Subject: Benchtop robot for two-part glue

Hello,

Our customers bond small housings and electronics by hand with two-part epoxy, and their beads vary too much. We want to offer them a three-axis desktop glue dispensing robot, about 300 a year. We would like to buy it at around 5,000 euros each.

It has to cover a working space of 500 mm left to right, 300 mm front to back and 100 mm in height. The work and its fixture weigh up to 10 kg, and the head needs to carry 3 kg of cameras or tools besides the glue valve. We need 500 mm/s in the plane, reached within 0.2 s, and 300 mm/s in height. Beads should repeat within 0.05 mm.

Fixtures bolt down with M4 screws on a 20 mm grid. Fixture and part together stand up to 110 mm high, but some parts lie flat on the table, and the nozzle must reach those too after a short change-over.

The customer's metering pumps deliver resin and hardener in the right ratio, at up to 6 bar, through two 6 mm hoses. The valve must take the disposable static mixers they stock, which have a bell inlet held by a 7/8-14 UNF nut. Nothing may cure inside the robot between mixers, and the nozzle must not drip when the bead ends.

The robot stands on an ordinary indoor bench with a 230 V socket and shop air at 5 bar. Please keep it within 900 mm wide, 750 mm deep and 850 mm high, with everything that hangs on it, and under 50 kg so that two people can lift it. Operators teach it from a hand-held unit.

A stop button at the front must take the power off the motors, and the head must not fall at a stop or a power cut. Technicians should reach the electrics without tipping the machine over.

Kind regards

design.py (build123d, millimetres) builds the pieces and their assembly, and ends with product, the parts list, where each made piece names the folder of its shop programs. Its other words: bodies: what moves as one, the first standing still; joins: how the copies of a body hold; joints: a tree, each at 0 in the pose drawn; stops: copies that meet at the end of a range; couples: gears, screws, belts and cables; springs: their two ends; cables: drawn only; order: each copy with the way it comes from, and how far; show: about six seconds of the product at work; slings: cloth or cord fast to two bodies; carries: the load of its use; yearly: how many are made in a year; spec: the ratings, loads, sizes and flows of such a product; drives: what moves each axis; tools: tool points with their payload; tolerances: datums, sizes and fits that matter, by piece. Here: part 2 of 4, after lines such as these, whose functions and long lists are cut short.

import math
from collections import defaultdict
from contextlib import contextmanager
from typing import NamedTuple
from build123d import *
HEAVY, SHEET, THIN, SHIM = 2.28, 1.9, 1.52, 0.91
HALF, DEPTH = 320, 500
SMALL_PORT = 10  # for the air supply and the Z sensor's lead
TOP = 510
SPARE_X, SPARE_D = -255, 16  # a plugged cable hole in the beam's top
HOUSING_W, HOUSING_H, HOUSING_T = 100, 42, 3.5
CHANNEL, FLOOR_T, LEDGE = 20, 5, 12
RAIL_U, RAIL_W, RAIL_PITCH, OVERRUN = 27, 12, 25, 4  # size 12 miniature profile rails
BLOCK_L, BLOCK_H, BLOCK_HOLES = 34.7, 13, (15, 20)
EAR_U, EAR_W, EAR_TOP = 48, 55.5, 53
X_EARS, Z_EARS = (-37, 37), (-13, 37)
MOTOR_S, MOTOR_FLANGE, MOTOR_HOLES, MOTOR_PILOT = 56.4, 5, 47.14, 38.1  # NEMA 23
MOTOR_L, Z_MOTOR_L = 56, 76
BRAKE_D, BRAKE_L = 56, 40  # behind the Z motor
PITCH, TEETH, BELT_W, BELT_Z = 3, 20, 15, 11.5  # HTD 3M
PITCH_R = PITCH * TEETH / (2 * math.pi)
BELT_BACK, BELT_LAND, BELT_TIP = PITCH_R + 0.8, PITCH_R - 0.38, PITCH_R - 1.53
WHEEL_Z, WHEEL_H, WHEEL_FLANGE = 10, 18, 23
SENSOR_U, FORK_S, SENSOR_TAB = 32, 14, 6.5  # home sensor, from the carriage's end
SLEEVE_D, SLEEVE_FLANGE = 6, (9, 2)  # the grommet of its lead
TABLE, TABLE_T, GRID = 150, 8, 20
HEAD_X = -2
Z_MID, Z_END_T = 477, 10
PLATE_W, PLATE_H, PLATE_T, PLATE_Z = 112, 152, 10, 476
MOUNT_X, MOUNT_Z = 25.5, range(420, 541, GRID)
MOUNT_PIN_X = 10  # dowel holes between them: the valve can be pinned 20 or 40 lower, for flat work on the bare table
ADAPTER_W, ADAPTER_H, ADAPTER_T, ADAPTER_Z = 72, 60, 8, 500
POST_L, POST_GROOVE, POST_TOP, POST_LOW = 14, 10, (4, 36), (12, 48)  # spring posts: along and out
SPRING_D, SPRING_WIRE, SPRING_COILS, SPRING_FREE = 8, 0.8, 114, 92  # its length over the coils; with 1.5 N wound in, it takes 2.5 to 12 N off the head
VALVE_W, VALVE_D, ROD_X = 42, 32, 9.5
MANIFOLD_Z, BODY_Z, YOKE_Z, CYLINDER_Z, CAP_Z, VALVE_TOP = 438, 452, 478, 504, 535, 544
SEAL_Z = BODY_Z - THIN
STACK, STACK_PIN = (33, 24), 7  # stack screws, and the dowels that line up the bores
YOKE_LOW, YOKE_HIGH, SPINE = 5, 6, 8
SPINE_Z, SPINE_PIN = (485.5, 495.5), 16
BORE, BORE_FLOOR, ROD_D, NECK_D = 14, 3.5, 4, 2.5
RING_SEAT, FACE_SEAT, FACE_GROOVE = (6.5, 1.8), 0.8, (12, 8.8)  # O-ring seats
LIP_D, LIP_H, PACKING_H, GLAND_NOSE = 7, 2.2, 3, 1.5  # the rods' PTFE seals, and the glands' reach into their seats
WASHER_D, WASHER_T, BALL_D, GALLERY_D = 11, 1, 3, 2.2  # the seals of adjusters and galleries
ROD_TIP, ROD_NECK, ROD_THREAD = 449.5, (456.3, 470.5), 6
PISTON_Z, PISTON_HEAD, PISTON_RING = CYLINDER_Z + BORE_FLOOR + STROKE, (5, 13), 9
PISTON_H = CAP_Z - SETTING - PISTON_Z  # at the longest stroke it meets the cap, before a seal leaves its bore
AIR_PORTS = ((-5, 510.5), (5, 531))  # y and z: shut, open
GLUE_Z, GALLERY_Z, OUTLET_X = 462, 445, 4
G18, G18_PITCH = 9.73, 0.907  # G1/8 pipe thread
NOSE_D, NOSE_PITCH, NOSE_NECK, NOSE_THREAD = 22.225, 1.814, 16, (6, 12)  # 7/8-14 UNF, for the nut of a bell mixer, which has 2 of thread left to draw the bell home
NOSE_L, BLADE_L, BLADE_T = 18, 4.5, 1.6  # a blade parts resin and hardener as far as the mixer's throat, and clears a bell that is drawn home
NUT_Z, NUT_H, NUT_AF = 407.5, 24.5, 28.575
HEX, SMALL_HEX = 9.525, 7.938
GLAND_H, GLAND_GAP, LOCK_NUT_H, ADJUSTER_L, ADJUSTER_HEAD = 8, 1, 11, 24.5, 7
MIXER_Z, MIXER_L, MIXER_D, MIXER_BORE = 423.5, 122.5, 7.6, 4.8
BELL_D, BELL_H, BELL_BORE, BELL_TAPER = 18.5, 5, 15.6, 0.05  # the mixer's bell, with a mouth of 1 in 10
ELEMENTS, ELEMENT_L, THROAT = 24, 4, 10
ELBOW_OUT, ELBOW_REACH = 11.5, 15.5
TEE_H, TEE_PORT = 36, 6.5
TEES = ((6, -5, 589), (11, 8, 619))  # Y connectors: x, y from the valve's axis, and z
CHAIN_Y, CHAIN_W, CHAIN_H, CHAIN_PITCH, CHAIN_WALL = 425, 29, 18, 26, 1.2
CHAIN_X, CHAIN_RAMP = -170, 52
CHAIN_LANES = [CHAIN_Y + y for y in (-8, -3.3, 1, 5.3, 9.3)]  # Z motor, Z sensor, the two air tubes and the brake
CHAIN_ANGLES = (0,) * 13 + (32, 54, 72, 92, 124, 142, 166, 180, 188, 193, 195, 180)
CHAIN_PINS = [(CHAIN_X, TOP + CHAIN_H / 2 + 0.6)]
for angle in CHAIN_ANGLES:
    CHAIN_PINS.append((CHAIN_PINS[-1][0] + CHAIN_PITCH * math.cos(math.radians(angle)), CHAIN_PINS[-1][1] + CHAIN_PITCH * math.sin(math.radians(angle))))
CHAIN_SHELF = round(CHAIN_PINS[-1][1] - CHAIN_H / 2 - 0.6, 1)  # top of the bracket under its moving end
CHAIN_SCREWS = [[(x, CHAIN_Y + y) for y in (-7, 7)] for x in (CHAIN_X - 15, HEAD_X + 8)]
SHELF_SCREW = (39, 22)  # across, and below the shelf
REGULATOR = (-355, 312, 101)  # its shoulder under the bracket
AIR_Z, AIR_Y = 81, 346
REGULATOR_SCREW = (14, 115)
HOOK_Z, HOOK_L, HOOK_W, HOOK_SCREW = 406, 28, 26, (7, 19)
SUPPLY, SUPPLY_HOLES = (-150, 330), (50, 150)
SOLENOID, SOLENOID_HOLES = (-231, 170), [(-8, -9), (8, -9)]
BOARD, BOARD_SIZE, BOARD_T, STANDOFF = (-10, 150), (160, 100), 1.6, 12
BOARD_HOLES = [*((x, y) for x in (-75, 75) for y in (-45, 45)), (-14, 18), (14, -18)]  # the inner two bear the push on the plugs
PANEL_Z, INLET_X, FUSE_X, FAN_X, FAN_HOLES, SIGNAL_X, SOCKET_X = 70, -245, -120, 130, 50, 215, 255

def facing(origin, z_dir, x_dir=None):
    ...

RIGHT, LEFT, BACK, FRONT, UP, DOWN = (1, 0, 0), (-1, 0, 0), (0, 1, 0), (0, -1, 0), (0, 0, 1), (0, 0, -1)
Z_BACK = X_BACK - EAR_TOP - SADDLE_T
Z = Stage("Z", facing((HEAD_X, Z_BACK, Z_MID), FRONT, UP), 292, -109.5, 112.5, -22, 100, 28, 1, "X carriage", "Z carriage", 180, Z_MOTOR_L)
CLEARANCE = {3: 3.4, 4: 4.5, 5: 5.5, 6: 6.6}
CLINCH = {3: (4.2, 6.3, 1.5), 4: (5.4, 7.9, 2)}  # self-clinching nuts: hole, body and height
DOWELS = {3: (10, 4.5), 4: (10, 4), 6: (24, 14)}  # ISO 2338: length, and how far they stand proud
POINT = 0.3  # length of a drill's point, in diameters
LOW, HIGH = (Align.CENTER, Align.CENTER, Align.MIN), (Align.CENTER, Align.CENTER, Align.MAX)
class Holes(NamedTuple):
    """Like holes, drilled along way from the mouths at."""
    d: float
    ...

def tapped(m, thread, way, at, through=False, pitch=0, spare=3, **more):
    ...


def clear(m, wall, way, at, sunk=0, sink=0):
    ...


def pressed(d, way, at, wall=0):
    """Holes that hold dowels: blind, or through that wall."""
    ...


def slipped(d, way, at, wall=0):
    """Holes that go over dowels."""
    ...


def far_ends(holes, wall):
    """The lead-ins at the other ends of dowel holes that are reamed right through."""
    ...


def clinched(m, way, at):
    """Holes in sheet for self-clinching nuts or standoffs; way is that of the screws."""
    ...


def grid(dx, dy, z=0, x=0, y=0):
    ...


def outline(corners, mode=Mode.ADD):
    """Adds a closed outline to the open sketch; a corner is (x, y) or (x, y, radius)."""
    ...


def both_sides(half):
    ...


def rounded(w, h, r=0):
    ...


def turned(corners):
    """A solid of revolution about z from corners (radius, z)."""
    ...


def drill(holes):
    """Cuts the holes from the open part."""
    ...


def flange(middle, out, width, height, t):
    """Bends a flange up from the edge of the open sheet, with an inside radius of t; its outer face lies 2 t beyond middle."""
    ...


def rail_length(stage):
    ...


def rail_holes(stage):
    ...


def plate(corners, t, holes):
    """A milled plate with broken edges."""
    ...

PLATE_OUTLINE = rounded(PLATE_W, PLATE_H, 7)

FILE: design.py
PLATE_HOLES = {
    "carriage": clear(5, PLATE_T, DOWN, [(i * EAR_U, Z_MID + Z.carriage + s - PLATE_Z, PLATE_T) for s in Z_EARS for i in (-1, 1)], sunk=5.2),
    "carriage pins": slipped(4, UP, [(i * EAR_U, Z_MID + Z.carriage - PLATE_Z, 0) for i in (-1, 1)]),
    "tool pins": slipped(4, DOWN, [(MOUNT_PIN_X, z - PLATE_Z, PLATE_T) for z in MOUNT_Z[1:-1]]),
    "tools": tapped(5, PLATE_T, DOWN, [(i * MOUNT_X, z - PLATE_Z, PLATE_T) for z in MOUNT_Z for i in (-1, 1)], through=True)}


def make_tool_plate():
    return plate(PLATE_OUTLINE, PLATE_T, PLATE_HOLES)


ADAPTER_OUTLINE = rounded(ADAPTER_W, ADAPTER_H, 3)
ADAPTER_HOLES = {
    "plate": clear(5, ADAPTER_T, DOWN, [(i * MOUNT_X, y, ADAPTER_T) for y in (-GRID, 0) for i in (-1, 1)], sunk=5.2),
    "spare": clear(5, ADAPTER_T, DOWN, [(i * MOUNT_X, GRID, ADAPTER_T) for i in (-1, 1)], sunk=5.2),
    "plate pins": pressed(4, UP, [(MOUNT_PIN_X, i * GRID, 0) for i in (-1, 1)], ADAPTER_T),
    "valve pins": pressed(3, DOWN, [(i * SPINE_PIN, sum(SPINE_Z) / 2 - ADAPTER_Z, ADAPTER_T) for i in (-1, 1)], ADAPTER_T),
    "valve": clear(4, ADAPTER_T, UP, [(0, z - ADAPTER_Z, 0) for z in SPINE_Z], sunk=4.4)}


def make_valve_plate():
    return plate(ADAPTER_OUTLINE, ADAPTER_T, ADAPTER_HOLES)


POST_D, POST_SHANK, POST_COLLAR, POST_NECK, POST_THREAD = 7.5, 5, 5.5, 4, 7
POST_PROFILE = [(0, -POST_THREAD), (1.5, -POST_THREAD), (2, 0.5 - POST_THREAD), (2, -1.3), (1.55, -1.3), (1.55, 0), (POST_SHANK / 2, 0), (POST_SHANK / 2, POST_COLLAR), (POST_D / 2, POST_COLLAR),
                (POST_D / 2, POST_GROOVE - 1), (POST_NECK / 2, POST_GROOVE - 1), (POST_NECK / 2, POST_GROOVE + 1), (POST_D / 2, POST_GROOVE + 1), (POST_D / 2, POST_L - 0.4), (POST_D / 2 - 0.4, POST_L), (0, POST_L)]
POST_SLOT = (0.8, 1.5)


def make_spring_post():  # M4
    with BuildPart() as post:
        with BuildSketch(Plane.XZ):
            outline(POST_PROFILE)
        revolve(axis=Axis.Z)
        with Locations((0, 0, POST_L)):
            Box(POST_D, *POST_SLOT, align=HIGH, mode=Mode.SUBTRACT)
    return post.part


SPRING_TOP = Vector(HEAD_X + HOUSING_W / 2 + POST_GROOVE, Z_BACK - POST_TOP[1], Z_MID + Z.length / 2 + POST_TOP[0])
SPRING_LOW = Vector(HEAD_X + EAR_W + POST_GROOVE, Z_BACK - POST_LOW[1], Z_MID + Z.carriage + POST_LOW[0])
SPRING_L = round((SPRING_TOP - SPRING_LOW).length - POST_D - 0.4, 1)


def make_balance_spring():
    with BuildPart() as spring:
        Cylinder(SPRING_D / 2, SPRING_L, align=LOW)
        Hole(SPRING_D / 2 - SPRING_WIRE)
    return spring.part


SHELF_AT = facing((HEAD_X, Z_BACK, CHAIN_SHELF), DOWN, RIGHT)
SHELF_NUTS = clinched(3, UP, [(x - HEAD_X, Z_BACK - y, 0) for x, y in CHAIN_SCREWS[1]])
SHELF_HOLES = [SHELF_NUTS, clear(4, SHEET, FRONT, [(i * SHELF_SCREW[0], 0, SHELF_SCREW[1]) for i in (-1, 1)])]
SHELF_PORT = (-SENSOR_U, Z_BACK - CHAIN_LANES[1])


def make_chain_bracket():
    reach = CHAIN_Y + CHAIN_W / 2 + 2 - Z_BACK
    with BuildPart() as bracket:
        with BuildSketch():
            outline(both_sides([(HOUSING_W / 2 - 2, -reach, 4), (HOUSING_W / 2 - 2, -2 * SHEET)]))
            with Locations(SHELF_PORT):
                Circle(SMALL_PORT / 2, mode=Mode.SUBTRACT)
        extrude(amount=SHEET)
        for side in (-1, 1):
            flange((side * SHELF_SCREW[0], -2 * SHEET), BACK, 18, SHELF_SCREW[1] + 7, SHEET)
        drill(SHELF_HOLES)
    return bracket.part


def make_pendant_hook():
    with BuildPart() as hook:
        with BuildSketch(), Locations((HOOK_L / 2, 0)):
            Rectangle(HOOK_L - 4 * HEAVY, HOOK_W)
        extrude(amount=HEAVY)
        flange((2 * HEAVY, 0), LEFT, HOOK_W, HOOK_SCREW[1] + 8, HEAVY)
        flange((HOOK_L - 2 * HEAVY, 0), RIGHT, HOOK_W, 13, HEAVY)
        fillet(hook.edges().filter_by(Axis.X).filter_by_position(Axis.Z, 12, 30), 4)
        drill([clear(3, HEAVY, RIGHT, [(0, i * HOOK_SCREW[0], HOOK_SCREW[1] + HEAVY) for i in (-1, 1)])])
    return hook.part


REGULATOR_NECK = 30


def make_regulator_bracket():  # a fork: with its ring nut slack the air set slides off, so that its bowl can be opened
    edge = -HALF - REGULATOR[0] - 2 * HEAVY
    with BuildPart() as bracket:
        with BuildSketch():
            outline([(edge, -20), (edge, 20), (-15, 20, 3), (-15, -20, 3)])
            with Locations((-20, 0)):
                SlotCenterToCenter(40, REGULATOR_NECK + 0.5, mode=Mode.SUBTRACT)
        extrude(amount=HEAVY)
        flange((edge, 0), RIGHT, 40, REGULATOR_SCREW[1] - REGULATOR[2] + 6, HEAVY)
        drill([clear(4, HEAVY, LEFT, [(edge + 2 * HEAVY, i * REGULATOR_SCREW[0], REGULATOR_SCREW[1] - REGULATOR[2]) for i in (-1, 1)])])
    return bracket.part


# ---------------------------------------------------------------- valve
VALVE_OUTLINE = rounded(VALVE_W, VALVE_D, 1)
CAP_H, CYLINDER_H, YOKE_H, BODY_H, MANIFOLD_H = VALVE_TOP - CAP_Z, CAP_Z - CYLINDER_Z, CYLINDER_Z - YOKE_Z, YOKE_Z - BODY_Z, SEAL_Z - MANIFOLD_Z


def rods(z):
    return [(-ROD_X, 0, z), (ROD_X, 0, z)]


def stack_pins(z):
    """They stand to one side, so that no block goes on the wrong way round."""
    return [(STACK_PIN, i * STACK[1] / 2, z) for i in (-1, 1)]


def seal_seats(d, depth, way, z, seat):
    return Holes(d, depth + 0.5, way, rods(z), bore=seat, sink=seat[0] + 0.6)


def valve_block(height):
    with BuildPart(mode=Mode.PRIVATE) as block:
        with BuildSketch():
            outline(VALVE_OUTLINE)
        extrude(amount=height)
    return block.part


def face_grooves(floor):
    """Cuts the grooves of the two O-rings that bear on the seal plate."""
    with BuildSketch(Plane.XY.offset(floor), mode=Mode.PRIVATE) as rings, Locations(*rods(0)):
        Circle(FACE_GROOVE[0] / 2)
        Circle(FACE_GROOVE[1] / 2, mode=Mode.SUBTRACT)
    extrude(rings.sketch, amount=FACE_SEAT, mode=Mode.SUBTRACT)


CAP_HOLES = {"stack": clear(3, CAP_H, DOWN, grid(*STACK, CAP_H), sunk=5), "adjusters": tapped(6, CAP_H, DOWN, rods(CAP_H), through=True, bore=(WASHER_D + 0.2, FACE_SEAT))}


def make_valve_cap():
    with BuildPart() as cap:
        add(valve_block(CAP_H))
        drill(CAP_HOLES.values())
    return cap.part


CYLINDER_HOLES = {
    "stack": clear(3, CYLINDER_H, DOWN, grid(*STACK, CYLINDER_H)),
    "rods": seal_seats(ROD_D + 0.2, BORE_FLOOR, UP, 0, RING_SEAT),
    "pins": pressed(3, UP, stack_pins(0)),
    **{side: tapped(5, 5, (-side, 0, 0), [(side * VALVE_W / 2, y, z - CYLINDER_Z) for y, z in AIR_PORTS]) for side in (-1, 1)}}
FACE_RING, LEAD_IN = BORE + 3, 0.4
RELIEF_D, RELIEF = BORE + 1, 7.5  # the bore is wider at the upper port, so that the piston's seal passes it


def make_valve_cylinder():
    with BuildPart() as cylinder:
        add(valve_block(CYLINDER_H))
        with Locations(*rods(CYLINDER_H)):
            CounterBoreHole(BORE / 2, FACE_RING / 2, FACE_SEAT, CYLINDER_H - BORE_FLOOR)
            Cylinder(RELIEF_D / 2, RELIEF, align=HIGH, mode=Mode.SUBTRACT)
        with Locations(*rods(CYLINDER_H - RELIEF)):
            Cone(BORE / 2, BORE / 2 + LEAD_IN, LEAD_IN, align=HIGH, mode=Mode.SUBTRACT)
        drill(CYLINDER_HOLES.values())
    return cylinder.part


YOKE_PINS = slipped(3, DOWN, stack_pins(YOKE_H), YOKE_H)
YOKE_HOLES = {
    "rods": Holes(ROD_D + 0.2, YOKE_HIGH + 0.5, DOWN, rods(YOKE_H)),
    "glands": tapped(8, YOKE_LOW, UP, rods(0), through=True, pitch=1),
    "upper": tapped(3, YOKE_HIGH, DOWN, grid(*STACK, YOKE_H), through=True),
    "lower": tapped(3, YOKE_LOW, UP, grid(*STACK), through=True),
    "upper pins": YOKE_PINS,
    "lower pins": far_ends(YOKE_PINS, YOKE_H),
    "plate pins": slipped(3, FRONT, [(i * SPINE_PIN, VALVE_D / 2, sum(SPINE_Z) / 2 - YOKE_Z) for i in (-1, 1)]),
    "plate": tapped(4, SPINE, FRONT, [(0, VALVE_D / 2, z - YOKE_Z) for z in SPINE_Z], through=True)}


def make_valve_yoke():
    with BuildPart() as yoke:
        add(valve_block(YOKE_H))
        with Locations((0, -SPINE, YOKE_LOW)):
            Box(VALVE_W, VALVE_D, YOKE_H - YOKE_LOW - YOKE_HIGH, align=LOW, mode=Mode.SUBTRACT)
        drill(YOKE_HOLES.values())
    return yoke.part


BODY_PINS = pressed(3, DOWN, stack_pins(BODY_H), BODY_H)
BODY_HOLES = {
    "stack": clear(3, BODY_H, DOWN, grid(*STACK, BODY_H)),
    "rods": seal_seats(ROD_D + 0.3, BODY_H, DOWN, BODY_H, (LIP_D, PACKING_H + GLAND_NOSE)),
    "seals": seal_seats(ROD_D + 0.3, LIP_H + 0.2, UP, 0, (LIP_D, LIP_H + 0.2)),
    "upper pins": BODY_PINS,
    "lower pins": far_ends(BODY_PINS, BODY_H),
    **{side: tapped(G18, 6, (-side, 0, 0), [(side * VALVE_W / 2, 0, GLUE_Z - BODY_Z)], pitch=G18_PITCH, spare=1.6) for side in (-1, 1)},  # G1/8 glue inlets
    **{f"feed {side}": Holes(3, VALVE_W / 2 - ROD_X, (-side, 0, 0), [(side * VALVE_W / 2, 0, GLUE_Z - BODY_Z)]) for side in (-1, 1)}}


def make_fluid_body():
    with BuildPart() as body:
        add(valve_block(BODY_H))
        face_grooves(0)
        drill(BODY_HOLES.values())
    return body.part


SEAL_HOLES = [Holes(ROD_D + 0.2, THIN + 0.5, DOWN, rods(THIN)), slipped(3, DOWN, stack_pins(THIN), THIN)]


def make_seal_plate():  # it backs the lip seals to within 0.1 of the rods
    with BuildPart() as seal:
        with BuildSketch():
            outline(VALVE_OUTLINE)
            with GridLocations(*STACK, 2, 2):
                Circle(CLEARANCE[3] / 2, mode=Mode.SUBTRACT)
        extrude(amount=THIN)
        drill(SEAL_HOLES)
    return seal.part


def spigot(depth):
    """The taper that centres and seals the mixer's bell, so far under the manifold's block."""
    return BELL_BORE / 2 + BELL_TAPER * (MANIFOLD_Z - depth - MIXER_Z), -depth


BLADE_PROFILE = [(MIXER_BORE / 2 + 0.2, -NOSE_L - BLADE_L), (MIXER_BORE / 2 + BLADE_L - 0.6, -NOSE_L - 0.8)]
NOSE_PROFILE = [(0, -NOSE_L - BLADE_L), *BLADE_PROFILE, spigot(NOSE_L), spigot(NOSE_THREAD[1]), (NOSE_D / 2 - 1, -NOSE_THREAD[1]), (NOSE_D / 2, 1 - NOSE_THREAD[1]),
                (NOSE_D / 2, -NOSE_THREAD[0]), (NOSE_NECK / 2 - 0.1, -NOSE_THREAD[0]), (NOSE_NECK / 2 - 0.1, 0), (0, 0)]
MANIFOLD_HOLES = {
    "chambers": Holes(5, 8.5, DOWN, rods(MANIFOLD_H)),
    "stack": clear(3, MANIFOLD_H, UP, grid(*STACK), sunk=4.5),
    "pins": slipped(3, DOWN, stack_pins(MANIFOLD_H)),
    "outlets": Holes(2.5, NOSE_L + GALLERY_Z - MANIFOLD_Z + 0.5, UP, [(i * OUTLET_X, 0, -NOSE_L) for i in (-1, 1)]),
    **{side: tapped(4, 6.5, (-side, 0, 0), [(side * VALVE_W / 2, 0, GALLERY_Z - MANIFOLD_Z)], spare=1.6) for side in (-1, 1)},
    **{f"gallery {side}": Holes(GALLERY_D, VALVE_W / 2 - OUTLET_X, (-side, 0, 0), [(side * VALVE_W / 2, 0, GALLERY_Z - MANIFOLD_Z)]) for side in (-1, 1)}}
BALL_DEPTH = MANIFOLD_HOLES[1].depth + POINT * (MANIFOLD_HOLES[1].d - GALLERY_D) - math.sqrt(BALL_D ** 2 - GALLERY_D ** 2) / 2  # a set screw seats it in the gallery's mouth


def make_manifold():
    with BuildPart() as manifold:
        with BuildSketch(Plane.XZ):
            outline(NOSE_PROFILE)
        revolve(axis=Axis.Z)
        with Locations((0, 0, -NOSE_L)), GridLocations(BELL_BORE + BLADE_T, 0, 2, 1):
            Box(BELL_BORE, BELL_D, BLADE_L, align=HIGH, mode=Mode.SUBTRACT)
        add(valve_block(MANIFOLD_H))
        face_grooves(MANIFOLD_H - FACE_SEAT)
        drill(MANIFOLD_HOLES.values())
    return manifold.part


PISTON_PROFILE = [(0, 0), (4, 0), (4, PISTON_HEAD[0]), (6.95, PISTON_HEAD[0]), (6.95, PISTON_RING - 1), (5.75, PISTON_RING - 1), (5.75, PISTON_RING + 1), (6.95, PISTON_RING + 1),
                  (6.95, PISTON_HEAD[1]), (4, PISTON_HEAD[1]), (4, PISTON_H), (0, PISTON_H)]
PISTON_HOLE = tapped(3, ROD_THREAD + 1, UP, [(0, 0, 0)])


def make_piston():
    with BuildPart() as piston:
        with BuildSketch(Plane.XZ):
            outline(PISTON_PROFILE)
        revolve(axis=Axis.Z)
        drill([PISTON_HOLE])
    return piston.part


ROD_L = PISTON_Z - ROD_TIP
ROD_PROFILE = [(0, 0), (1.5, 0), (ROD_D / 2, 1), (ROD_D / 2, ROD_NECK[0] - ROD_TIP), (NECK_D / 2, ROD_NECK[0] - ROD_TIP + 2), (NECK_D / 2, ROD_NECK[1] - ROD_TIP - 2), (ROD_D / 2, ROD_NECK[1] - ROD_TIP),
               (ROD_D / 2, ROD_L), (1.15, ROD_L), (1.15, ROD_L + 1.3), (1.5, ROD_L + 1.3), (1.5, ROD_L + ROD_THREAD - 0.4), (1.1, ROD_L + ROD_THREAD), (0, ROD_L + ROD_THREAD)]


def make_valve_rod():  # glue passes when its neck lies in the lip seal
    with BuildPart() as rod:
        with BuildSketch(Plane.XZ):
            outline(ROD_PROFILE)
        revolve(axis=Axis.Z)
    return rod.part


def from_hexagon(across, profile):
    """A piece turned from hexagon bar."""
    with BuildPart() as part:
        with BuildSketch(Plane.XZ):
            outline(profile)
        revolve(axis=Axis.Z)
        with BuildSketch():
            RegularPolygon(across / 2, 6, major_radius=False)
        extrude(amount=50, both=True, mode=Mode.INTERSECT)
    return part.part


GLAND_TIP, GLAND_THREAD = -YOKE_LOW - GLAND_NOSE, (GLAND_GAP - YOKE_LOW, GLAND_GAP - 1.6)
GLAND_PROFILE = [(2.1, GLAND_TIP), (3.1, GLAND_TIP), (3.4, GLAND_TIP + 0.3), (3.4, GLAND_THREAD[0]), (4, GLAND_THREAD[0] + 0.6), (4, GLAND_THREAD[1]), (3.35, GLAND_THREAD[1]), (3.35, GLAND_GAP),
                 (6, GLAND_GAP), (6, GLAND_H), (2.1, GLAND_H)]
GLAND_HOLE = Holes(2.5, HEX / 2 - 1.5, BACK, [(0, -HEX / 2, (GLAND_GAP + GLAND_H) / 2)])  # for a tommy bar
ADJUSTER_PROFILE = [(0, 0), (2.3, 0), (3, 0.7), (3, ADJUSTER_L - 2), (2.3, ADJUSTER_L - 2), (2.3, ADJUSTER_L), (5, ADJUSTER_L), (5, ADJUSTER_L + ADJUSTER_HEAD), (0, ADJUSTER_L + ADJUSTER_HEAD)]
LOCK_NUT_PROFILE = [(3, 0), (4.6, 0), (4.6, 3.5), (6, 3.5), (6, LOCK_NUT_H), (3, LOCK_NUT_H)]


def make_gland():  # M8 x 1; its nose presses the rod's packing, with GLAND_GAP left to take up
    with BuildPart() as gland:
        add(from_hexagon(HEX, GLAND_PROFILE))
        drill([GLAND_HOLE])
    return gland.part


def make_adjuster():  # M6; its tip stops the piston, and so sets the suck-back from 4 to 54 mm3 a side
    return from_hexagon(SMALL_HEX, ADJUSTER_PROFILE)


def make_lock_nut():  # M6
    return from_hexagon(HEX, LOCK_NUT_PROFILE)


NUT_BORE, NUT_CORE, NUT_THREAD = MIXER_D + 0.4, 20.4, 8
NUT_OUTSIDE = [(6.3, 0), (8, 7.5), (11.5, 7.5), (11.5, 15), (14.1, 16.2), (16.7, 17.7), (16.7, NUT_H - 1.5), (14.1, NUT_H)]
NUT_SEAT = [(d / 2, MIXER_Z - BELL_H - NUT_Z + (d - BELL_D) / 2) for d in (NUT_CORE, NUT_BORE)]  # a cone of 90 degrees, as under the mixer's bell


def make_mixer_nut():
    return from_hexagon(NUT_AF, [(NUT_BORE / 2, 0), *NUT_OUTSIDE, (NOSE_D / 2, NUT_H), (NOSE_D / 2, NUT_H - NUT_THREAD), (NUT_CORE / 2, NUT_H - NUT_THREAD), *NUT_SEAT])


def make_motion_board():
    with BuildPart() as board:
        with BuildSketch():
            Rectangle(*BOARD_SIZE)
            with Locations(*BOARD_HOLES):
                Circle(1.6, mode=Mode.SUBTRACT)
        extrude(amount=BOARD_T)
    return board.part


# ---------------------------------------------------------------- bought parts
def hexagon(across, low, high):
    with BuildSketch(Plane.XY.offset(low), mode=Mode.PRIVATE) as section:
        RegularPolygon(across / 2, 6, major_radius=False)
    extrude(section.sketch, amount=high - low)


def make_screw(kind, m, length):
    """Cap ISO 4762, Button ISO 7380, Pan ISO 7045 (and tapping), Sunk ISO 10642, Set ISO 4026, Hex ISO 4017."""
    r = m / 2
    if kind == "Cap":
        d = {3: 5.5, 4: 7, 5: 8.5, 6: 10}[m]
        top, head, key = m, [(r, 0), (d / 2, 0), (d / 2, 0.9 * m), (0.45 * d, m)], m - 1 + 0.5 * (m == 3)
    elif kind == "Button":
        top, head, key = 0.55 * m, [(r, 0), (0.95 * m, 0), (0.95 * m, 0.1 * m), (0.75 * m, 0.38 * m), (0.42 * m, 0.55 * m)], m / 2 + 0.5
    elif kind == "Pan":
        d, top = {3: (5.6, 2.4), 4: (8, 3.1), 4.8: (9.5, 3.7)}[m]
        head, key = [(r, 0), (d / 2, 0), (d / 2, 0.45 * top), (0.3 * d, top)], 0
    elif kind == "Sunk":
        top, head, key = 0, [(r, -0.62 * m), (1.12 * m, 0)], {3: 2, 4: 2.5, 6: 4}[m]
    else:
        top, head, key = 0, [(r, 0)], r
    with BuildPart() as screw:
        add(turned([(0, -length), (0.8 * r, -length), (r, 0.2 * r - length), *head, (0, top)]))
        if kind == "Hex":
            hexagon(5.5, 0, 2)
        else:
            with BuildSketch(Plane.XY.offset(top)):
                if key:
                    RegularPolygon(key / 2, 6, major_radius=False)
                else:
                    Rectangle(m, m / 4)
                    Rectangle(m / 4, m)
            extrude(amount=-0.45 * m, mode=Mode.SUBTRACT)
    return screw.part


def make_ring(outside, bore, height):
    with BuildPart() as ring:
        Cylinder(outside / 2, height, align=LOW)
        Hole(bore / 2)
    return ring.part


def make_nut(across, bore, height):
    with BuildPart() as nut:
        hexagon(across, 0, height)
        Hole(bore / 2)
    return nut.part


def make_dowel(d):
    r, length, edge = d / 2, DOWELS[d][0], d / 10
    with BuildPart() as pin:
        add(turned([(0, 0), (r - edge, 0), (r, edge), (r, length - edge), (r - edge, length), (0, length)]))
    return pin.part


def make_lip_seal():
    """Its heel is z = 0, and the glue's pressure spreads its lips."""
    inner, outer = ROD_D / 2, LIP_D / 2
    with BuildPart() as seal:
        add(turned([(inner + 0.1, 0), (outer, 0), (outer, LIP_H), (outer - 0.4, LIP_H), (outer - 0.4, 0.7), (inner + 0.4, 0.7), (inner + 0.4, LIP_H), (inner, LIP_H), (inner, 0.3)]))
    return seal.part


def make_clinch_nut(m):
    hole, body, height = CLINCH[m]
    with BuildPart() as nut:
        add(turned([(m / 2, -0.9), (hole / 2, -0.9), (hole / 2, 0), (body / 2, 0), (body / 2, height), (m / 2, height)]))
    return nut.part


def make_gallery_ball():
    with BuildPart() as ball:
        Sphere(BALL_D / 2)
    return ball.part


def make_o_ring(bore, cord):
    with BuildPart() as ring:
        Torus((bore + cord) / 2, cord / 2)
    return ring.part


def make_rubber_foot(d, h, m, stud):
    """Feet and end buffers: the stud stands on z = 0, the rubber lies below."""
    with BuildPart() as foot:
        add(turned([(0, -h), (0.44 * d, -h, 1), (d / 2, -2), (d / 2, 0), (m / 2, 0), (m / 2, stud), (0, stud)]))
    return foot.part


def rail_section(play):
    side = RAIL_W / 2 + play
    return both_sides([(side, -play), (side, 3.6), (side - 1, 4.6), (side - 1, 5.4), (side, 6.4), (side, 8 + play)])


def make_rail(stage):
    with BuildPart() as rail:
        with BuildSketch(Plane.YZ):
            outline(rail_section(0))
        extrude(amount=rail_length(stage) / 2, both=True)
        with Locations(*[(x, 0, 8) for x in rail_holes(stage)]):
            CounterBoreHole(1.75, 3, 4.5)
    return rail.part

def make_guide_block():
    with BuildPart() as block:
        with Locations((0, 0, 3)):
            Box(21.7, 27, BLOCK_H - 3, align=LOW)
            Box(BLOCK_L, 26.2, BLOCK_H - 3.5, align=LOW)  # end caps with wipers
        with BuildSketch(Plane.YZ):
            outline(rail_section(0.1))
        extrude(amount=BLOCK_L, both=True, mode=Mode.SUBTRACT)
        with Locations(*grid(*BLOCK_HOLES, BLOCK_H)):
            Hole(1.5, 3.5)
    return block.part


LEAD_UP, BRAKE_LEAD_Z = 7, 6 - Z_MOTOR_L - BRAKE_L  # the motors' sockets from their rear ends, and the brake's lead


def make_motor(length, brake=False):
    """Its leads leave toward -y."""
    with BuildPart() as motor:
        Box(MOTOR_S, MOTOR_S, length, align=HIGH)
        chamfer(motor.edges().filter_by(Axis.Z), 4)
        with BuildSketch(Plane.XY.offset(-MOTOR_FLANGE)), GridLocations(MOTOR_S, MOTOR_S, 2, 2):
            RectangleRounded(19, 19, 4.8)  # room for the screw heads
        extrude(amount=-length, mode=Mode.SUBTRACT)
        Cylinder(MOTOR_PILOT / 2, 1.6, align=LOW)
        with Locations((0, -MOTOR_S / 2, LEAD_UP - length)):
            Box(14, 6, 9)  # keyed socket
        with GridLocations(MOTOR_HOLES, MOTOR_HOLES, 2, 2):
            Hole(2.55)
        with Locations((0, 0, 1.6)):
            Hole(4.05, length - 6)
        with Locations((0, 0, 2 - length / 2)):
            Cylinder(17.3, length - 23.8, mode=Mode.SUBTRACT)  # the stator's bore
        if brake:
            with Locations((0, 0, -length)):
                Cylinder(BRAKE_D / 2, BRAKE_L, align=HIGH)
    return motor.part


def make_motor_rotor(length):
    with BuildPart() as rotor:
        add(turned([(0, 8 - length), (4, 8 - length), (4, 14 - length), (17, 14 - length), (17, -10), (4, -10), (4, 20.5), (3.5, 21), (0, 21)]))
        with Locations((4, 0, 21)):
            Box(1, 8, 15, align=HIGH, mode=Mode.SUBTRACT)  # the flat for a set screw
    return rotor.part


SET_SCREW_Z = 7.5


def make_pulley():
    with BuildPart() as pulley:
        with BuildSketch(Plane.XY.offset(WHEEL_Z)):
            Circle(BELT_LAND)
            with PolarLocations(BELT_LAND - 0.25, TEETH):
                Circle(1, mode=Mode.SUBTRACT)
        extrude(amount=WHEEL_H)
        with Locations((0, 0, WHEEL_Z), (0, 0, WHEEL_Z + WHEEL_H - 1)):
            Cylinder(WHEEL_FLANGE / 2, 1, align=LOW)
        with Locations((0, 0, WHEEL_Z)):
            Cylinder(9, 6.5, align=HIGH)
        Hole(4.01)
        with Locations(facing((0, 0, SET_SCREW_Z), RIGHT), facing((0, 0, SET_SCREW_Z), BACK)):
            Cylinder(1.5, 10, align=LOW, mode=Mode.SUBTRACT)
    return pulley.part


def belt_phase(stage):
    """From the idler to the first tooth, so that the teeth lie in the clamp's grooves."""
    return (stage.carriage - stage.idler + PITCH / 2) % PITCH


def make_belt(stage):
    run, wrap = stage.motor - stage.idler, PITCH * TEETH / 2

    def point(s, r):
        s %= 2 * (run + wrap)
        far, s = divmod(s, run + wrap)
        turn = max(s - run, 0) / PITCH_R
        x, y = min(s, run) + r * math.sin(turn), r * math.cos(turn)
        return (run - x, -y, 0) if far else (x, y, 0)

    tooth = ((-0.95, BELT_LAND), (-0.5, BELT_TIP), (0.5, BELT_TIP), (0.95, BELT_LAND))
    teeth = [point(belt_phase(stage) + k * PITCH + s, r) for k in range(round(2 * (run + wrap) / PITCH)) for s, r in tooth]
    with BuildSketch() as back, Locations((run / 2, 0)):
        SlotCenterToCenter(run, 2 * BELT_BACK)
    with BuildPart() as belt:
        extrude(Face(back.wire(), [Wire.make_polygon(teeth)]), amount=BELT_W, dir=UP)
    return belt.part


def make_home_sensor():
    """The fork stands on the origin, the tab lies toward +x, the lead leaves below."""
    with BuildPart() as sensor:
        Box(6, 13.4, 18, align=LOW)
        with Locations((5, 0, 0)):
            Box(10, 13.4, 3, align=LOW)
        with Locations((0, 0, 9)):
            Box(6, 5, 9, align=LOW, mode=Mode.SUBTRACT)
        with Locations((SENSOR_TAB, -3.5), (SENSOR_TAB, 3.5)):
            Hole(1.6)
    return sensor.part


def make_sensor_grommet():
    """Its flange lies captive under the sensor."""
    r, (flange_d, flange_t) = SLEEVE_D / 2, SLEEVE_FLANGE
    with BuildPart() as grommet:
        add(turned([(1.7, -LEDGE - 1), (r - 0.4, -LEDGE - 1), (r, -LEDGE), (r, -flange_t), (flange_d / 2 - 0.1, -flange_t), (flange_d / 2 - 0.1, 0), (1.7, 0)]))
    return grommet.part


def make_cable_chain():
    """Links with alternating cheeks, between two end brackets; y = 0 is its middle."""
    half, links = CHAIN_W / 2, list(zip(CHAIN_PINS, CHAIN_ANGLES))
    (x0, z0), (x1, z1) = CHAIN_PINS[0], CHAIN_PINS[-1]
    ends = [[(x0 + 4, TOP), (x0 + 4, z0 + 9), (x0 - 10, z0 + 9), (x0 - CHAIN_RAMP, TOP + 1.5), (x0 - CHAIN_RAMP, TOP)],
            [(x1 - 4, CHAIN_SHELF), (x1 + 4, z1 - 6), (x1 + 4, z1 + 9), (x1 - 26, z1 + 9, 4), (x1 - 26, CHAIN_SHELF)]]
    with BuildPart() as chain:
        for layer in (0, 1):
            for side in (-1, 1):
                with BuildSketch(Plane.XZ.offset(side * (half - layer * CHAIN_WALL))):
                    for (x, z), angle in links[1 - layer::2]:
                        with Locations(Pos(x, z) * Rot(0, 0, angle) * Pos(CHAIN_PITCH / 2, 0)):
                            SlotCenterToCenter(CHAIN_PITCH, CHAIN_H - 0.2 * layer)
                    outline(ends[layer])
                    if not layer:
                        with Locations(*CHAIN_PINS):
                            Circle(2.5, mode=Mode.SUBTRACT)
                extrude(amount=-side * CHAIN_WALL)
        with BuildSketch(Plane.XZ):  # cross bars
            for (x, z), angle in links:
                for y, length in ((-1, CHAIN_PITCH - 2), (1, 12)):
                    with Locations(Pos(x, z) * Rot(0, 0, angle) * Pos(CHAIN_PITCH / 2, y * (CHAIN_H / 2 - 0.2 - CHAIN_WALL / 2))):
                        Rectangle(length, CHAIN_WALL)
            for screws, z in zip(CHAIN_SCREWS, (TOP, CHAIN_SHELF)):
                with Locations((screws[0][0], z + CHAIN_WALL / 2)):
                    Rectangle(14, CHAIN_WALL)
        extrude(amount=half - CHAIN_WALL / 2, both=True)
        drill([Holes(3.4, CHAIN_WALL, DOWN, [(x, y - CHAIN_Y, z + CHAIN_WALL) for x, y in screws]) for screws, z in zip(CHAIN_SCREWS, (TOP, CHAIN_SHELF))])
    return chain.part


def make_stop_body():
    with BuildPart() as body:
        add(turned([(0, -13), (11, -13), (11, 0), (15, 0), (15, 11, 1.5), (9.1, 11), (9.1, 0), (0, 0)]))
    return body.part


def make_stop_head():
    with BuildPart() as head:
        add(turned([(0, 5.1), (9, 5.1), (9, 16.1), (16, 16.1), (20, 19, 1), (20, 27, 2.5), (8.5, 28), (8.5, 27.4), (0, 27.4)]))
        with BuildSketch(Plane.XY.offset(26.9)):  # grip arrows
            for angle in (0, 120, 240):
                SlotArc(CenterArc((0, 0), 13, angle, 75), 2.5)
        extrude(amount=2, mode=Mode.SUBTRACT)
    return head.part


def make_stop_contacts():
    with BuildPart() as contacts:
        with Locations((0, 0, -13)):
            Box(29.5, 29.5, 6, align=HIGH)
            with GridLocations(0, 10, 1, 2):
                Box(38, 9.7, 34, align=HIGH)
        with Locations(*grid(28, 10, -47)):
            Cylinder(3, 3, mode=Mode.SUBTRACT)  # terminal screws
    return contacts.part


def make_button_body():
    with BuildPart() as body:
        add(turned([(0, -30), (8.5, -30), (8.5, -16), (9.5, -16), (9.5, 0), (11, 0), (11, 1), (9.8, 2), (7.35, 2), (7.35, -3.1), (0, -3.1)]))
        with Locations((-4.75, 0, -30), (4.75, 0, -30)):
            Box(0.5, 2.8, 7, align=HIGH)
    return body.part


def make_button_cap():
    with BuildPart() as cap:
        add(turned([(0, -0.5), (7.25, -0.5), (7.25, 2.3, 0.4), (0, 2.3)]))
    return cap.part


def make_elbow(m, thread, across, d, out, reach, tube):
    """A push-in elbow: its seat is z = 0 and the tube leaves along +x."""
    with BuildPart() as elbow:
        hexagon(across, 0, 4)
        add(turned([(0, -thread), (m / 2, -thread), (m / 2, 1), (0.4 * d, 1), (0.4 * d, out), (0, out)]))
        with Locations(facing((0, 0, out), RIGHT)):
            add(turned([(0, -d / 2), (d / 2, -d / 2, 2), (d / 2, reach - 3), (0.36 * d, reach - 3), (0.36 * d, reach - 1.5), (0.48 * d, reach - 1.5), (0.48 * d, reach), (0, reach)]))
            add(turned([(0, -1.5), (1.25, -1.5), (1.25, reach - 10), (tube / 2, reach - 10), (tube / 2, reach), (0, reach)]), mode=Mode.SUBTRACT)
        with Locations((0, 0, out)):
            Cylinder(1.1, out + thread, align=HIGH, mode=Mode.SUBTRACT)
    return elbow.part


def make_fitting(tube):
    with BuildPart() as fitting:
        hexagon(13, 0, 5)
        add(turned([(0, -6), (G18 / 2, -6), (G18 / 2, 1), (5.5, 1), (5.5, 16.5), (4, 16.5), (4, 17.5), (5, 17.5), (5, 19), (0, 19)]))
        with Locations((0, 0, 19)):
            CounterBoreHole(tube / 2 - 0.75, tube / 2, 12)
    return fitting.part


def make_silencer():
    with BuildPart() as silencer:
        hexagon(12, 0, 4)
        add(turned([(0, -6), (G18 / 2, -6), (G18 / 2, 3), (5.5, 3), (4, 17, 1), (0, 17)]))
    return silencer.part


def make_glue_elbow():
    """Its seat is z = 0 and the hose nut faces +x."""
    with BuildPart() as elbow:
        add(turned([(0, -5), (G18 / 2, -5), (G18 / 2, 0), (6, 0), (6, 15, 2), (0, 15)]))
        with BuildSketch(Plane.YZ.offset(11)), Locations((0, 10.5)):
            RegularPolygon(7, 6, major_radius=False)
        extrude(amount=10)
        with Locations(facing((0, 0, 10.5), RIGHT)):
            add(turned([(0, 0), (5.5, 0), (5.5, 11), (6.6, 11), (6.6, 23, 1.5), (4.2, 23), (4.2, 21.5), (3, 21.5), (3, 24), (0, 24)]))
            with Locations((0, 0, -2.5)):
                Cylinder(1.9, 30, align=LOW, mode=Mode.SUBTRACT)
        with Locations((0, 0, 10.5)):
            Cylinder(2.2, 16, align=HIGH, mode=Mode.SUBTRACT)
    return elbow.part


def make_y_connector():
    with BuildPart() as tee:
        with Locations((-TEE_PORT, 0), (TEE_PORT, 0)):
            add(turned([(0, 0), (5.8, 0), (5.8, 1.5), (4.5, 1.5), (4.5, 3), (6.2, 3), (6.2, 15), (4, 23, 2), (0, 23)]))
        add(turned([(0, 13), (5, 13), (6, 22), (6, TEE_H - 3), (4.5, TEE_H - 3), (4.5, TEE_H - 1.5), (5.8, TEE_H - 1.5), (5.8, TEE_H), (0, TEE_H)]))
        with Locations(facing((-TEE_PORT, 0, 0), DOWN), facing((TEE_PORT, 0, 0), DOWN), Pos(0, 0, TEE_H)):
            CounterBoreHole(1.25, 2, 10, 18.5)
        with Locations((0, 0, TEE_H / 2)):
            Box(2 * TEE_PORT + 3, 3, 3, mode=Mode.SUBTRACT)
        with Locations(facing((0, 0, 14.5), FRONT)):
            Hole(1.25)  # its mounting hole
    return tee.part


def make_branch_tube(level, side):
    """From an elbow on the cylinder, at the origin, to its Y connector."""
    (y, z), tee = AIR_PORTS[level], TEES[level]
    end = Vector(tee[0] + side * (TEE_PORT - VALVE_W / 2 - ELBOW_OUT), tee[1] - y, tee[2] - z - ELBOW_REACH)
    with BuildPart() as tube:
        with BuildLine() as path:
            Line((0, 0, -10), (0, 0, 0))
            Bezier((0, 0, 0), (0, 0, 18), end - (0, 0, 18), end)
            Line(end, end + (0, 0, 10))
        with BuildSketch(Plane.XY.offset(-10)):
            Circle(2)
            Circle(1.25, mode=Mode.SUBTRACT)
        sweep(path=path.wire())
    return tube.part


def make_tube_tie():
    with BuildPart() as tie:
        with BuildSketch():
            SlotOverall(10, 5.8)
            with Locations((0, 3.7)):
                Rectangle(4, 3)
            SlotOverall(8.2, 4, mode=Mode.SUBTRACT)
        extrude(amount=1.25, both=True)
    return tie.part


def make_connector_tie():
    """Round the upper Y connector's stem, at the origin, and the tube of the lower one."""
    tube, bands = (TEES[0][0] - TEES[1][0], TEES[0][1] - TEES[1][1]), []
    for band in (0.9, 0):
        with BuildSketch(mode=Mode.PRIVATE) as loop:
            Circle(6 + band)
            with Locations(tube):
                Circle(2 + band)
            for side in (-1, 1):
                out = Vector(tube).normalized().rotate(Axis.Z, side * math.degrees(math.acos(4 / math.hypot(*tube))))
                outline([(0, 0), tuple(out * (6 + band))[:2], tuple(Vector(tube) + out * (2 + band))[:2], tube][::-side])
        bands.append(loop.sketch)
    with BuildPart() as tie:
        with BuildSketch():
            add(bands[0])
            with Locations((0, 7.7)):
                Rectangle(4, 3)
            add(bands[1], mode=Mode.SUBTRACT)
        extrude(amount=1.25, both=True)
    return tie.part


def make_mixer():
    """The bell's mouth is z = 0."""
    barrel, mouth = -THROAT - ELEMENTS * ELEMENT_L, BELL_BORE / 2 - BELL_TAPER * 4.5
    with BuildPart() as mixer:
        add(turned([(BELL_D / 2, 0), (BELL_D / 2, -BELL_H), (MIXER_D / 2, (MIXER_D - BELL_D) / 2 - BELL_H), (MIXER_D / 2, barrel), (1.5, -MIXER_L), (0.8, -MIXER_L),
                    (MIXER_BORE / 2, barrel), (MIXER_BORE / 2, MIXER_BORE / 2 - mouth - 4.5), (mouth, -4.5), (BELL_BORE / 2, 0)]))
    return mixer.part


def make_mixer_elements():
    """Blades, twisted left and right by turns."""
    with BuildPart() as elements:
        for k in range(ELEMENTS):
            with BuildSketch(Plane.XY.offset((k - ELEMENTS) * ELEMENT_L - THROAT), mode=Mode.PRIVATE) as blade:
                Rectangle(MIXER_BORE - 0.2, 0.7, rotation=90 * k)
            add(Solid.extrude_linear_with_rotation(blade.sketch.face(), (0, 0, 0), (0, 0, ELEMENT_L), 180 * (-1) ** k))
    return elements.part


REGULATOR_PORT = AIR_Z - REGULATOR[2]
REGULATOR_PORTS = [facing((0, -20, REGULATOR_PORT), FRONT), facing((0, 20, REGULATOR_PORT), BACK, RIGHT), facing((-19, 0, REGULATOR_PORT), LEFT, BACK)]  # in, out, gauge


def make_regulator():
    """Its shoulder is z = 0; the air ports lie along y and the gauge port toward -x."""
    with BuildPart() as body:
        with BuildSketch():
            RectangleRounded(38, 40, 9)
        extrude(amount=-38)
        add(turned([(0, 0), (REGULATOR_NECK / 2, 0), (REGULATOR_NECK / 2, 13), (13.5, 13), (13, 42, 1.5), (9, 42), (9, 41.5), (0, 41.5)]))
        with Locations((0, 0, 17)), PolarLocations(13.8, 16):
            Cylinder(1, 26, align=LOW, mode=Mode.SUBTRACT)  # the knob's flutes
        with Locations((0, 0, -38)):
            Cylinder(14, 7.5, align=LOW, mode=Mode.SUBTRACT)  # M28 x 1 for the bowl
        with Locations(*REGULATOR_PORTS):
            Hole(G18 / 2, 9)
        with Locations(facing((0, 0, REGULATOR_PORT), BACK)):
            Hole(2)
    return body.part


def make_filter_bowl():  # a short one: its drain ends 25 above the bench
    with BuildPart() as bowl:
        add(turned([(14, -31), (14, -38), (15, -38), (15, -68, 8), (4, -68), (4, -76), (0, -76), (0, -66), (12.5, -66, 6), (12.5, -31)]))
    return bowl.part


def make_filter_element():
    with BuildPart() as element:
        add(turned([(0, -30.5), (7, -30.5), (7, -50), (10, -52), (10, -53), (0, -53)]))
    return element.part


def make_gauge():
    with BuildPart() as gauge:
        add(turned([(0, -8), (G18 / 2, -8), (G18 / 2, 0), (6.5, 0), (6.5, 10), (19, 10, 2), (19, 27), (20, 27), (20, 33, 1), (17.5, 33), (17.5, 29), (0, 29)]))
    return gauge.part


def make_gauge_dial():
    with BuildPart() as dial:
        with BuildSketch(Plane.XY.offset(29)):
            Circle(17.4)
            with PolarLocations(14.5, 11, -45, 270, endpoint=True):
                Rectangle(3, 0.6, mode=Mode.SUBTRACT)
        extrude(amount=0.5)
        with BuildSketch(Plane.XY.offset(29.5)):
            Polygon((-1, -4), (1, -4), (0, 13), align=None)
        extrude(amount=0.6)
    return dial.part


PENDANT_PLAN = both_sides([(42, -212, 12), (42, -118, 30), (48, -96, 30), (48, -10, 12)])
PENDANT_T, GRIP_T = 22, 17.5
PENDANT_SEAM = [(6, -212), (6, -121), (12, -101), (12, -10)]


def pendant_shell(section):
    """The pendant hangs from the origin with its back on x = 0."""
    with BuildPart(mode=Mode.PRIVATE) as shell:
        with BuildSketch(Plane.YZ):
            outline(PENDANT_PLAN)
        extrude(amount=30)
        with BuildSketch(Plane.XZ):
            outline(section)
        extrude(amount=50, both=True, mode=Mode.INTERSECT)
    return shell.part


def make_pendant_back():
    with BuildPart() as back:
        add(pendant_shell([(0, -10, 4), (0, -212, 3), *PENDANT_SEAM]))
        with BuildSketch(Plane.YZ.offset(3)):
            outline(both_sides([(24, -20), (24, 8, 7)]))
        extrude(amount=8.5)
        Box(60, HOOK_W + 2, 14.5, align=HIGH, mode=Mode.SUBTRACT)  # the eye for the hook
        with Locations((6, 0, -212)):
            Box(10, 28, 25, align=HIGH)  # the cable's moulded plug
    return back.part


def make_pendant_front():
    with BuildPart() as front:
        add(pendant_shell([*PENDANT_SEAM, (PENDANT_T, -19, 8), (PENDANT_T, -96, 20), (GRIP_T, -114, 20), (GRIP_T, -212, 4)]))
        with Locations((PENDANT_T, 0, -58)):
            Box(2, 72, 48, mode=Mode.SUBTRACT)  # display window
        Box(60, HOOK_W + 2, 14.5, align=HIGH, mode=Mode.SUBTRACT)
    return front.part


def make_pendant_display():
    with BuildPart() as display, Locations((PENDANT_T - 0.7, 0, -58)):
        Box(0.6, 71.6, 47.6)
    return display.part


def make_pendant_keypad():
    with BuildPart() as keypad:
        with BuildSketch(Plane.YZ.offset(GRIP_T)), Locations((0, -162)):
            RectangleRounded(68, 82, 4)
        extrude(amount=0.4)
        with BuildSketch(Plane.YZ.offset(GRIP_T + 0.4)), Locations((0, -162)), GridLocations(13, 13, 5, 6):
            Rectangle(10, 9)
        extrude(amount=0.6)
    return keypad.part


TERMINAL_Y, TERMINAL_PITCH = 99, 9.5


def make_power_supply():
    with BuildPart() as supply:
        Box(115, 215, 1.5, align=LOW)
        with Locations((0, -8.5, 0)):
            Box(115, 198, 30, align=LOW)
        with BuildSketch(Plane.XY.offset(30)):
            with Locations((0, 30)), GridLocations(10, 50, 9, 2):
                Rectangle(4, 42)
            with Locations((0, -66)):
                Circle(30)
                Circle(12, mode=Mode.SUBTRACT)
        extrude(amount=-1, mode=Mode.SUBTRACT)  # vents and fan
        with Locations(*grid(*SUPPLY_HOLES)):
            Cylinder(2, 5, align=LOW, mode=Mode.SUBTRACT)
    return supply.part


def make_supply_terminals():
    """L, N, earth, three minus, three plus."""
    with BuildPart() as block, Locations((0, TERMINAL_Y - 1, 1.5)):
        Box(87, 15, 15.5, align=LOW)
        with GridLocations(TERMINAL_PITCH, 0, 10, 1):
            Box(1.5, 15, 23.5, align=LOW)
    return block.part


def make_flanged_unit(size, pitch):
    """Filter, relay and drivers: a case on a flange with two holes along x."""
    with BuildPart() as unit:
        Box(*size, align=LOW)
        with BuildSketch():
            RectangleRounded(pitch + 9, size[1], 2)
            with GridLocations(pitch, 0, 2, 1):
                Circle(CLEARANCE[4] / 2, mode=Mode.SUBTRACT)
        extrude(amount=2)
    return unit.part


def make_terminals(size, tabs):
    """The terminal blocks on such a case; tabs: x and length of each."""
    with BuildPart() as terminals, Locations((0, 0, size[2])):
        Box(size[0] - 4, 16, 1.5, align=LOW)
        for x, length in tabs:
            with Locations((x, 0, 0)):
                Box(length, 12, 6, align=LOW)
    return terminals.part


def make_grommet(d, wall, length):
    """A rubber sleeve, held in the wall between its flange and a bead."""
    r = d / 2
    with BuildPart() as grommet:
        add(turned([(r - 1.25, -length), (r - 0.3, -length), (r, -wall - 2), (r + 0.6, -wall - 0.4), (r + 0.6, -wall), (r, -wall), (r, 0), (r + 2, 0), (r + 2, 1.5), (r - 1.25, 1.5, 1)]))
    return grommet.part


def make_blind_grommet():
    r = SPARE_D / 2
    with BuildPart() as grommet:
        add(turned([(0, -HOUSING_T - 2), (r - 0.3, -HOUSING_T - 2), (r + 0.6, -HOUSING_T - 0.4), (r + 0.6, -HOUSING_T), (r, -HOUSING_T), (r, 0), (r + 2, 0), (r + 2, 2, 1), (0, 2)]))
    return grommet.part


DRIVER, DRIVER_TABS = (102, 75.5, 28), ((-32, 24), (0, 12), (30, 22))  # signals, supply, motor
RELAY_SIZE, RELAY_TABS = (32, 22, 36), ((-9, 8), (9, 8))  # contact, coil
FILTER_SIZE, FILTER_TABS = (48, 44, 28), ((-16, 8), (16, 8))  # line, load


SOLENOID_PORTS = [facing((x, y, 9), (0, y, 0), RIGHT) for x, y in ((-9.5, 13.5), (9.5, 13.5), (-16, -13.5), (0, -13.5), (16, -13.5))]  # B, A, exhaust, supply, exhaust


def make_solenoid_valve():
    with BuildPart() as valve:
        Box(60, 27, 18, align=LOW)
        with Locations((-32.5, 0, 0)):
            Box(5, 22, 18, align=LOW)
        with Locations((36, 0, 0)):
            Box(12, 24, 18, align=LOW)
        with Locations(*SOLENOID_PORTS):
            Hole(G18 / 2, 8)
        with Locations(*SOLENOID_HOLES):
            Hole(1.65)
    return valve.part


def make_solenoid_coil():
    with BuildPart() as coil:
        with Locations((55, 0, 0.5)):
            Box(26, 26, 17, align=LOW)
        with Locations((55, 24, 1.5)):
            Box(16, 22, 15, align=LOW)  # form C plug
    return coil.part


def make_fan():
    with BuildPart() as fan:
        with BuildSketch():
            RectangleRounded(60, 60, 4)
            Circle(28.5, mode=Mode.SUBTRACT)
            with GridLocations(FAN_HOLES, FAN_HOLES, 2, 2):
                Circle(1.95, mode=Mode.SUBTRACT)
        extrude(amount=25)
        Cylinder(15.5, 23, align=LOW)
        with PolarLocations(21, 3):
            Box(16, 3, 3, align=LOW)
        with Locations((0, 0, 13)), PolarLocations(20.5, 7):
            Box(12.5, 18, 1.2, rotation=(45, 0, 0))
    return fan.part


def make_inlet():
    with BuildPart() as inlet:
        with BuildSketch():
            outline(both_sides([(15.5, -25.75, 2), (25, -4, 3), (25, 4, 3), (15.5, 25.75, 2)]))
        extrude(amount=3)
        with BuildSketch():
            RectangleRounded(27.1, 47.1, 2.3)
        extrude(amount=-24)
        with BuildSketch(Plane.XY.offset(3)):
            outline(both_sides([(12.3, -21.8), (12.3, -10.2), (7.3, -5.2)]))
        extrude(amount=-16.5, mode=Mode.SUBTRACT)
        with Locations((-7, -15.5, -14), (7, -15.5, -14), (0, -11.5, -14)):
            Box(2, 4, 15.5, align=LOW)
        with Locations((-7, 14, -24), (7, 14, -24), (0, -11.5, -24)):
            Box(0.8, 4.8, 8, align=HIGH)
        with Locations((0, 0.3, 3)):
            Box(23, 7, 1, align=LOW)  # fuse drawer
        with Locations((0, 14, 3)):
            Box(17.6, 12.6, 4, rotation=(0, 9, 0))  # rocker
        drill([clear(3, 3, DOWN, [(-20, 0, 3), (20, 0, 3)], sink=6.8)])
    return inlet.part


def make_socket():
    """GX16: its flange lies behind the panel, on z = 0."""
    with BuildPart() as socket:
        add(turned([(0, -12), (5, -12), (5, -7.5), (8, -7.5), (8, -2.5), (9.5, -2.5), (9.5, 0), (8, 0), (8, 11.5), (6.6, 11.5), (6.6, 1), (0, 1)]))
    return socket.part


def make_signal_socket():
    """GX12, which the pendant's plug doesn't fit."""
    with BuildPart() as socket:
        add(turned([(0, -10), (4, -10), (4, -6.5), (6, -6.5), (6, -2), (7.5, -2), (7.5, 0), (6, 0), (6, 9.5), (4.8, 9.5), (4.8, 1), (0, 1)]))
    return socket.part


FUSE_TIP, FUSE_TAB = -36, (5.8, 0, -24)


def make_fuse_holder():
    """Its flange lies on the panel, on z = 0."""
    with BuildPart() as holder:
        add(turned([(0, -30), (4.2, -30), (4.2, -10), (6, -10), (6, 0), (7.5, 0), (7.5, 2.5), (5.5, 2.5), (5.5, 9, 1), (0, 9)]))
        with Locations((0, 0, FUSE_TIP)):
            Box(4.8, 0.8, 7, align=LOW)
        with Locations(FUSE_TAB):
            Box(3, 0.8, 4.8, align=(Align.MAX, Align.CENTER, Align.CENTER))
        with Locations((0, 0, 9)):
            Box(11, 1.2, 3, mode=Mode.SUBTRACT)  # the cap's slot
    return holder.part


def make_plug():
    with BuildPart() as plug:
        add(turned([(0, 1), (6.45, 1), (6.45, 11.5), (8, 11.5), (8, 5), (9.5, 5), (9.5, 15), (8.5, 15), (8.5, 28), (5.5, 34), (5.5, 40), (0, 40)]))
    return plug.part


def make_earth_stud():
    with BuildPart() as stud:
        Cylinder(2, 12, align=LOW)
    return stud.part


def make_ring_terminal():
    with BuildPart() as terminal:
        Cylinder(4, 0.8, align=LOW)
        with Locations((8, 0, 0)):
            Box(12, 4, 0.8, align=LOW)
        with Locations((13, 0, 0)):
            Box(8, 4, 4, align=LOW)
        Hole(2.15)
    return terminal.part


# ---------------------------------------------------------------- where each copy stands, in the order of assembly
PLACES, BODIES, JOINS, ORDER, SCREWS = defaultdict(list), defaultdict(list, frame=[]), [], [], {}
BENCHES = [ORDER]
STANDARDS = {"Cap": "ISO4762", "Button": "ISO7380", "Pan": "ISO7045", "Sunk": "ISO10642", "Set": "ISO4026", "Hex": "ISO4017"}
HERE = Location()


def point(frame, at=(0, 0, 0)):
    return [round(v, 3) for v in (frame * Pos(*at)).position]


def heading(frame, way):
    return [round(v, 5) for v in (frame * Pos(*way)).position - frame.position]


def place(name, at, body="frame"):
    PLACES[name].append(at)
    BODIES[body].append(f"{name}-{len(PLACES[name])}")
    return BODIES[body][-1]


def step(copies, way=None, travel=40, **more):
    BENCHES[-1].append({"put": copies, **({"from": list(way), "travel": travel} if way else {}), **more})
    return copies


def put(name, at, way=None, travel=40, body="frame", **more):
    return step([place(name, at, body)], way, travel, **more)[0]


@contextmanager
def aside(name, way, travel, **more):
    """What is put within is built on the bench first, and then fitted as one."""
    BENCHES.append([])
    yield
    steps = BENCHES.pop()
    BENCHES[-1].append({"group": name, "steps": steps})
    step([f"@{name}"], way, travel, **more)


def fasten(kind, m, length, frame, seats, way, body="frame", travel=0):
    """Screws whose heads bear at the seats and whose shanks point along way. Those of the axes and the valve go in with threadlocker."""
    name = f"{kind} screw M{m}x{length}"
    SCREWS[name] = {"bought": f"{STANDARDS[kind]} M{m}x{length}", "finish": "stainless steel"}
    out = -Vector(way)
    return step([place(name, frame * facing(seat, out), body) for seat in seats], heading(frame, out), travel or length + 2)


def through(kind, m, length, frame, holes, body="frame", lift=0, **more):
    """Screws in a piece's holes; lift is the thickness of what lies under their heads."""
    sunk = (holes.bore[1] if holes.bore else 0) - lift
    return fasten(kind, m, length, frame, [Vector(at) + Vector(holes.way) * sunk for at in holes.at], holes.way, body, **more)


def clinch(m, frame, holes, sheet, body="frame"):
    """Presses nuts into the far side of a sheet."""
    way = holes.way
    nuts = step([place(f"Clinch nut M{m}", frame * facing(Vector(at) + Vector(way) * SHEET, way), body) for at in holes.at], heading(frame, way), 10)
    JOINS.extend([nut, sheet, "press"] for nut in nuts)


def dowel(frame, holes, piece, body="frame"):
    """Presses dowels into a piece's holes."""
    d, out = round(holes.d), -Vector(holes.way)
    length, proud = DOWELS[d]
    pins = step([place(f"Dowel {d}x{length}", frame * facing(Vector(at) + out * (proud - length), out), body) for at in holes.at], heading(frame, out), length)
    JOINS.extend([pin, piece, "press"] for pin in pins)


def earth_stud(at, sheet, angles):
    """A stud in a sheet whose face is z = 0, with a ring terminal at each angle."""
    out, top = heading(at, UP), LUG_T * len(angles)
    JOINS.append([put("Earth stud", at * Pos(0, 0, -SHEET), heading(at, DOWN)), sheet, "press"])
    for k, angle in enumerate(angles):
        put("Earth terminal", at * Pos(0, 0, LUG_T * k) * Rot(0, 0, angle), out)
    put("Toothed washer", at * Pos(0, 0, top), out)
    put("Earth nut", at * Pos(0, 0, top + TOOTHED_T), out)
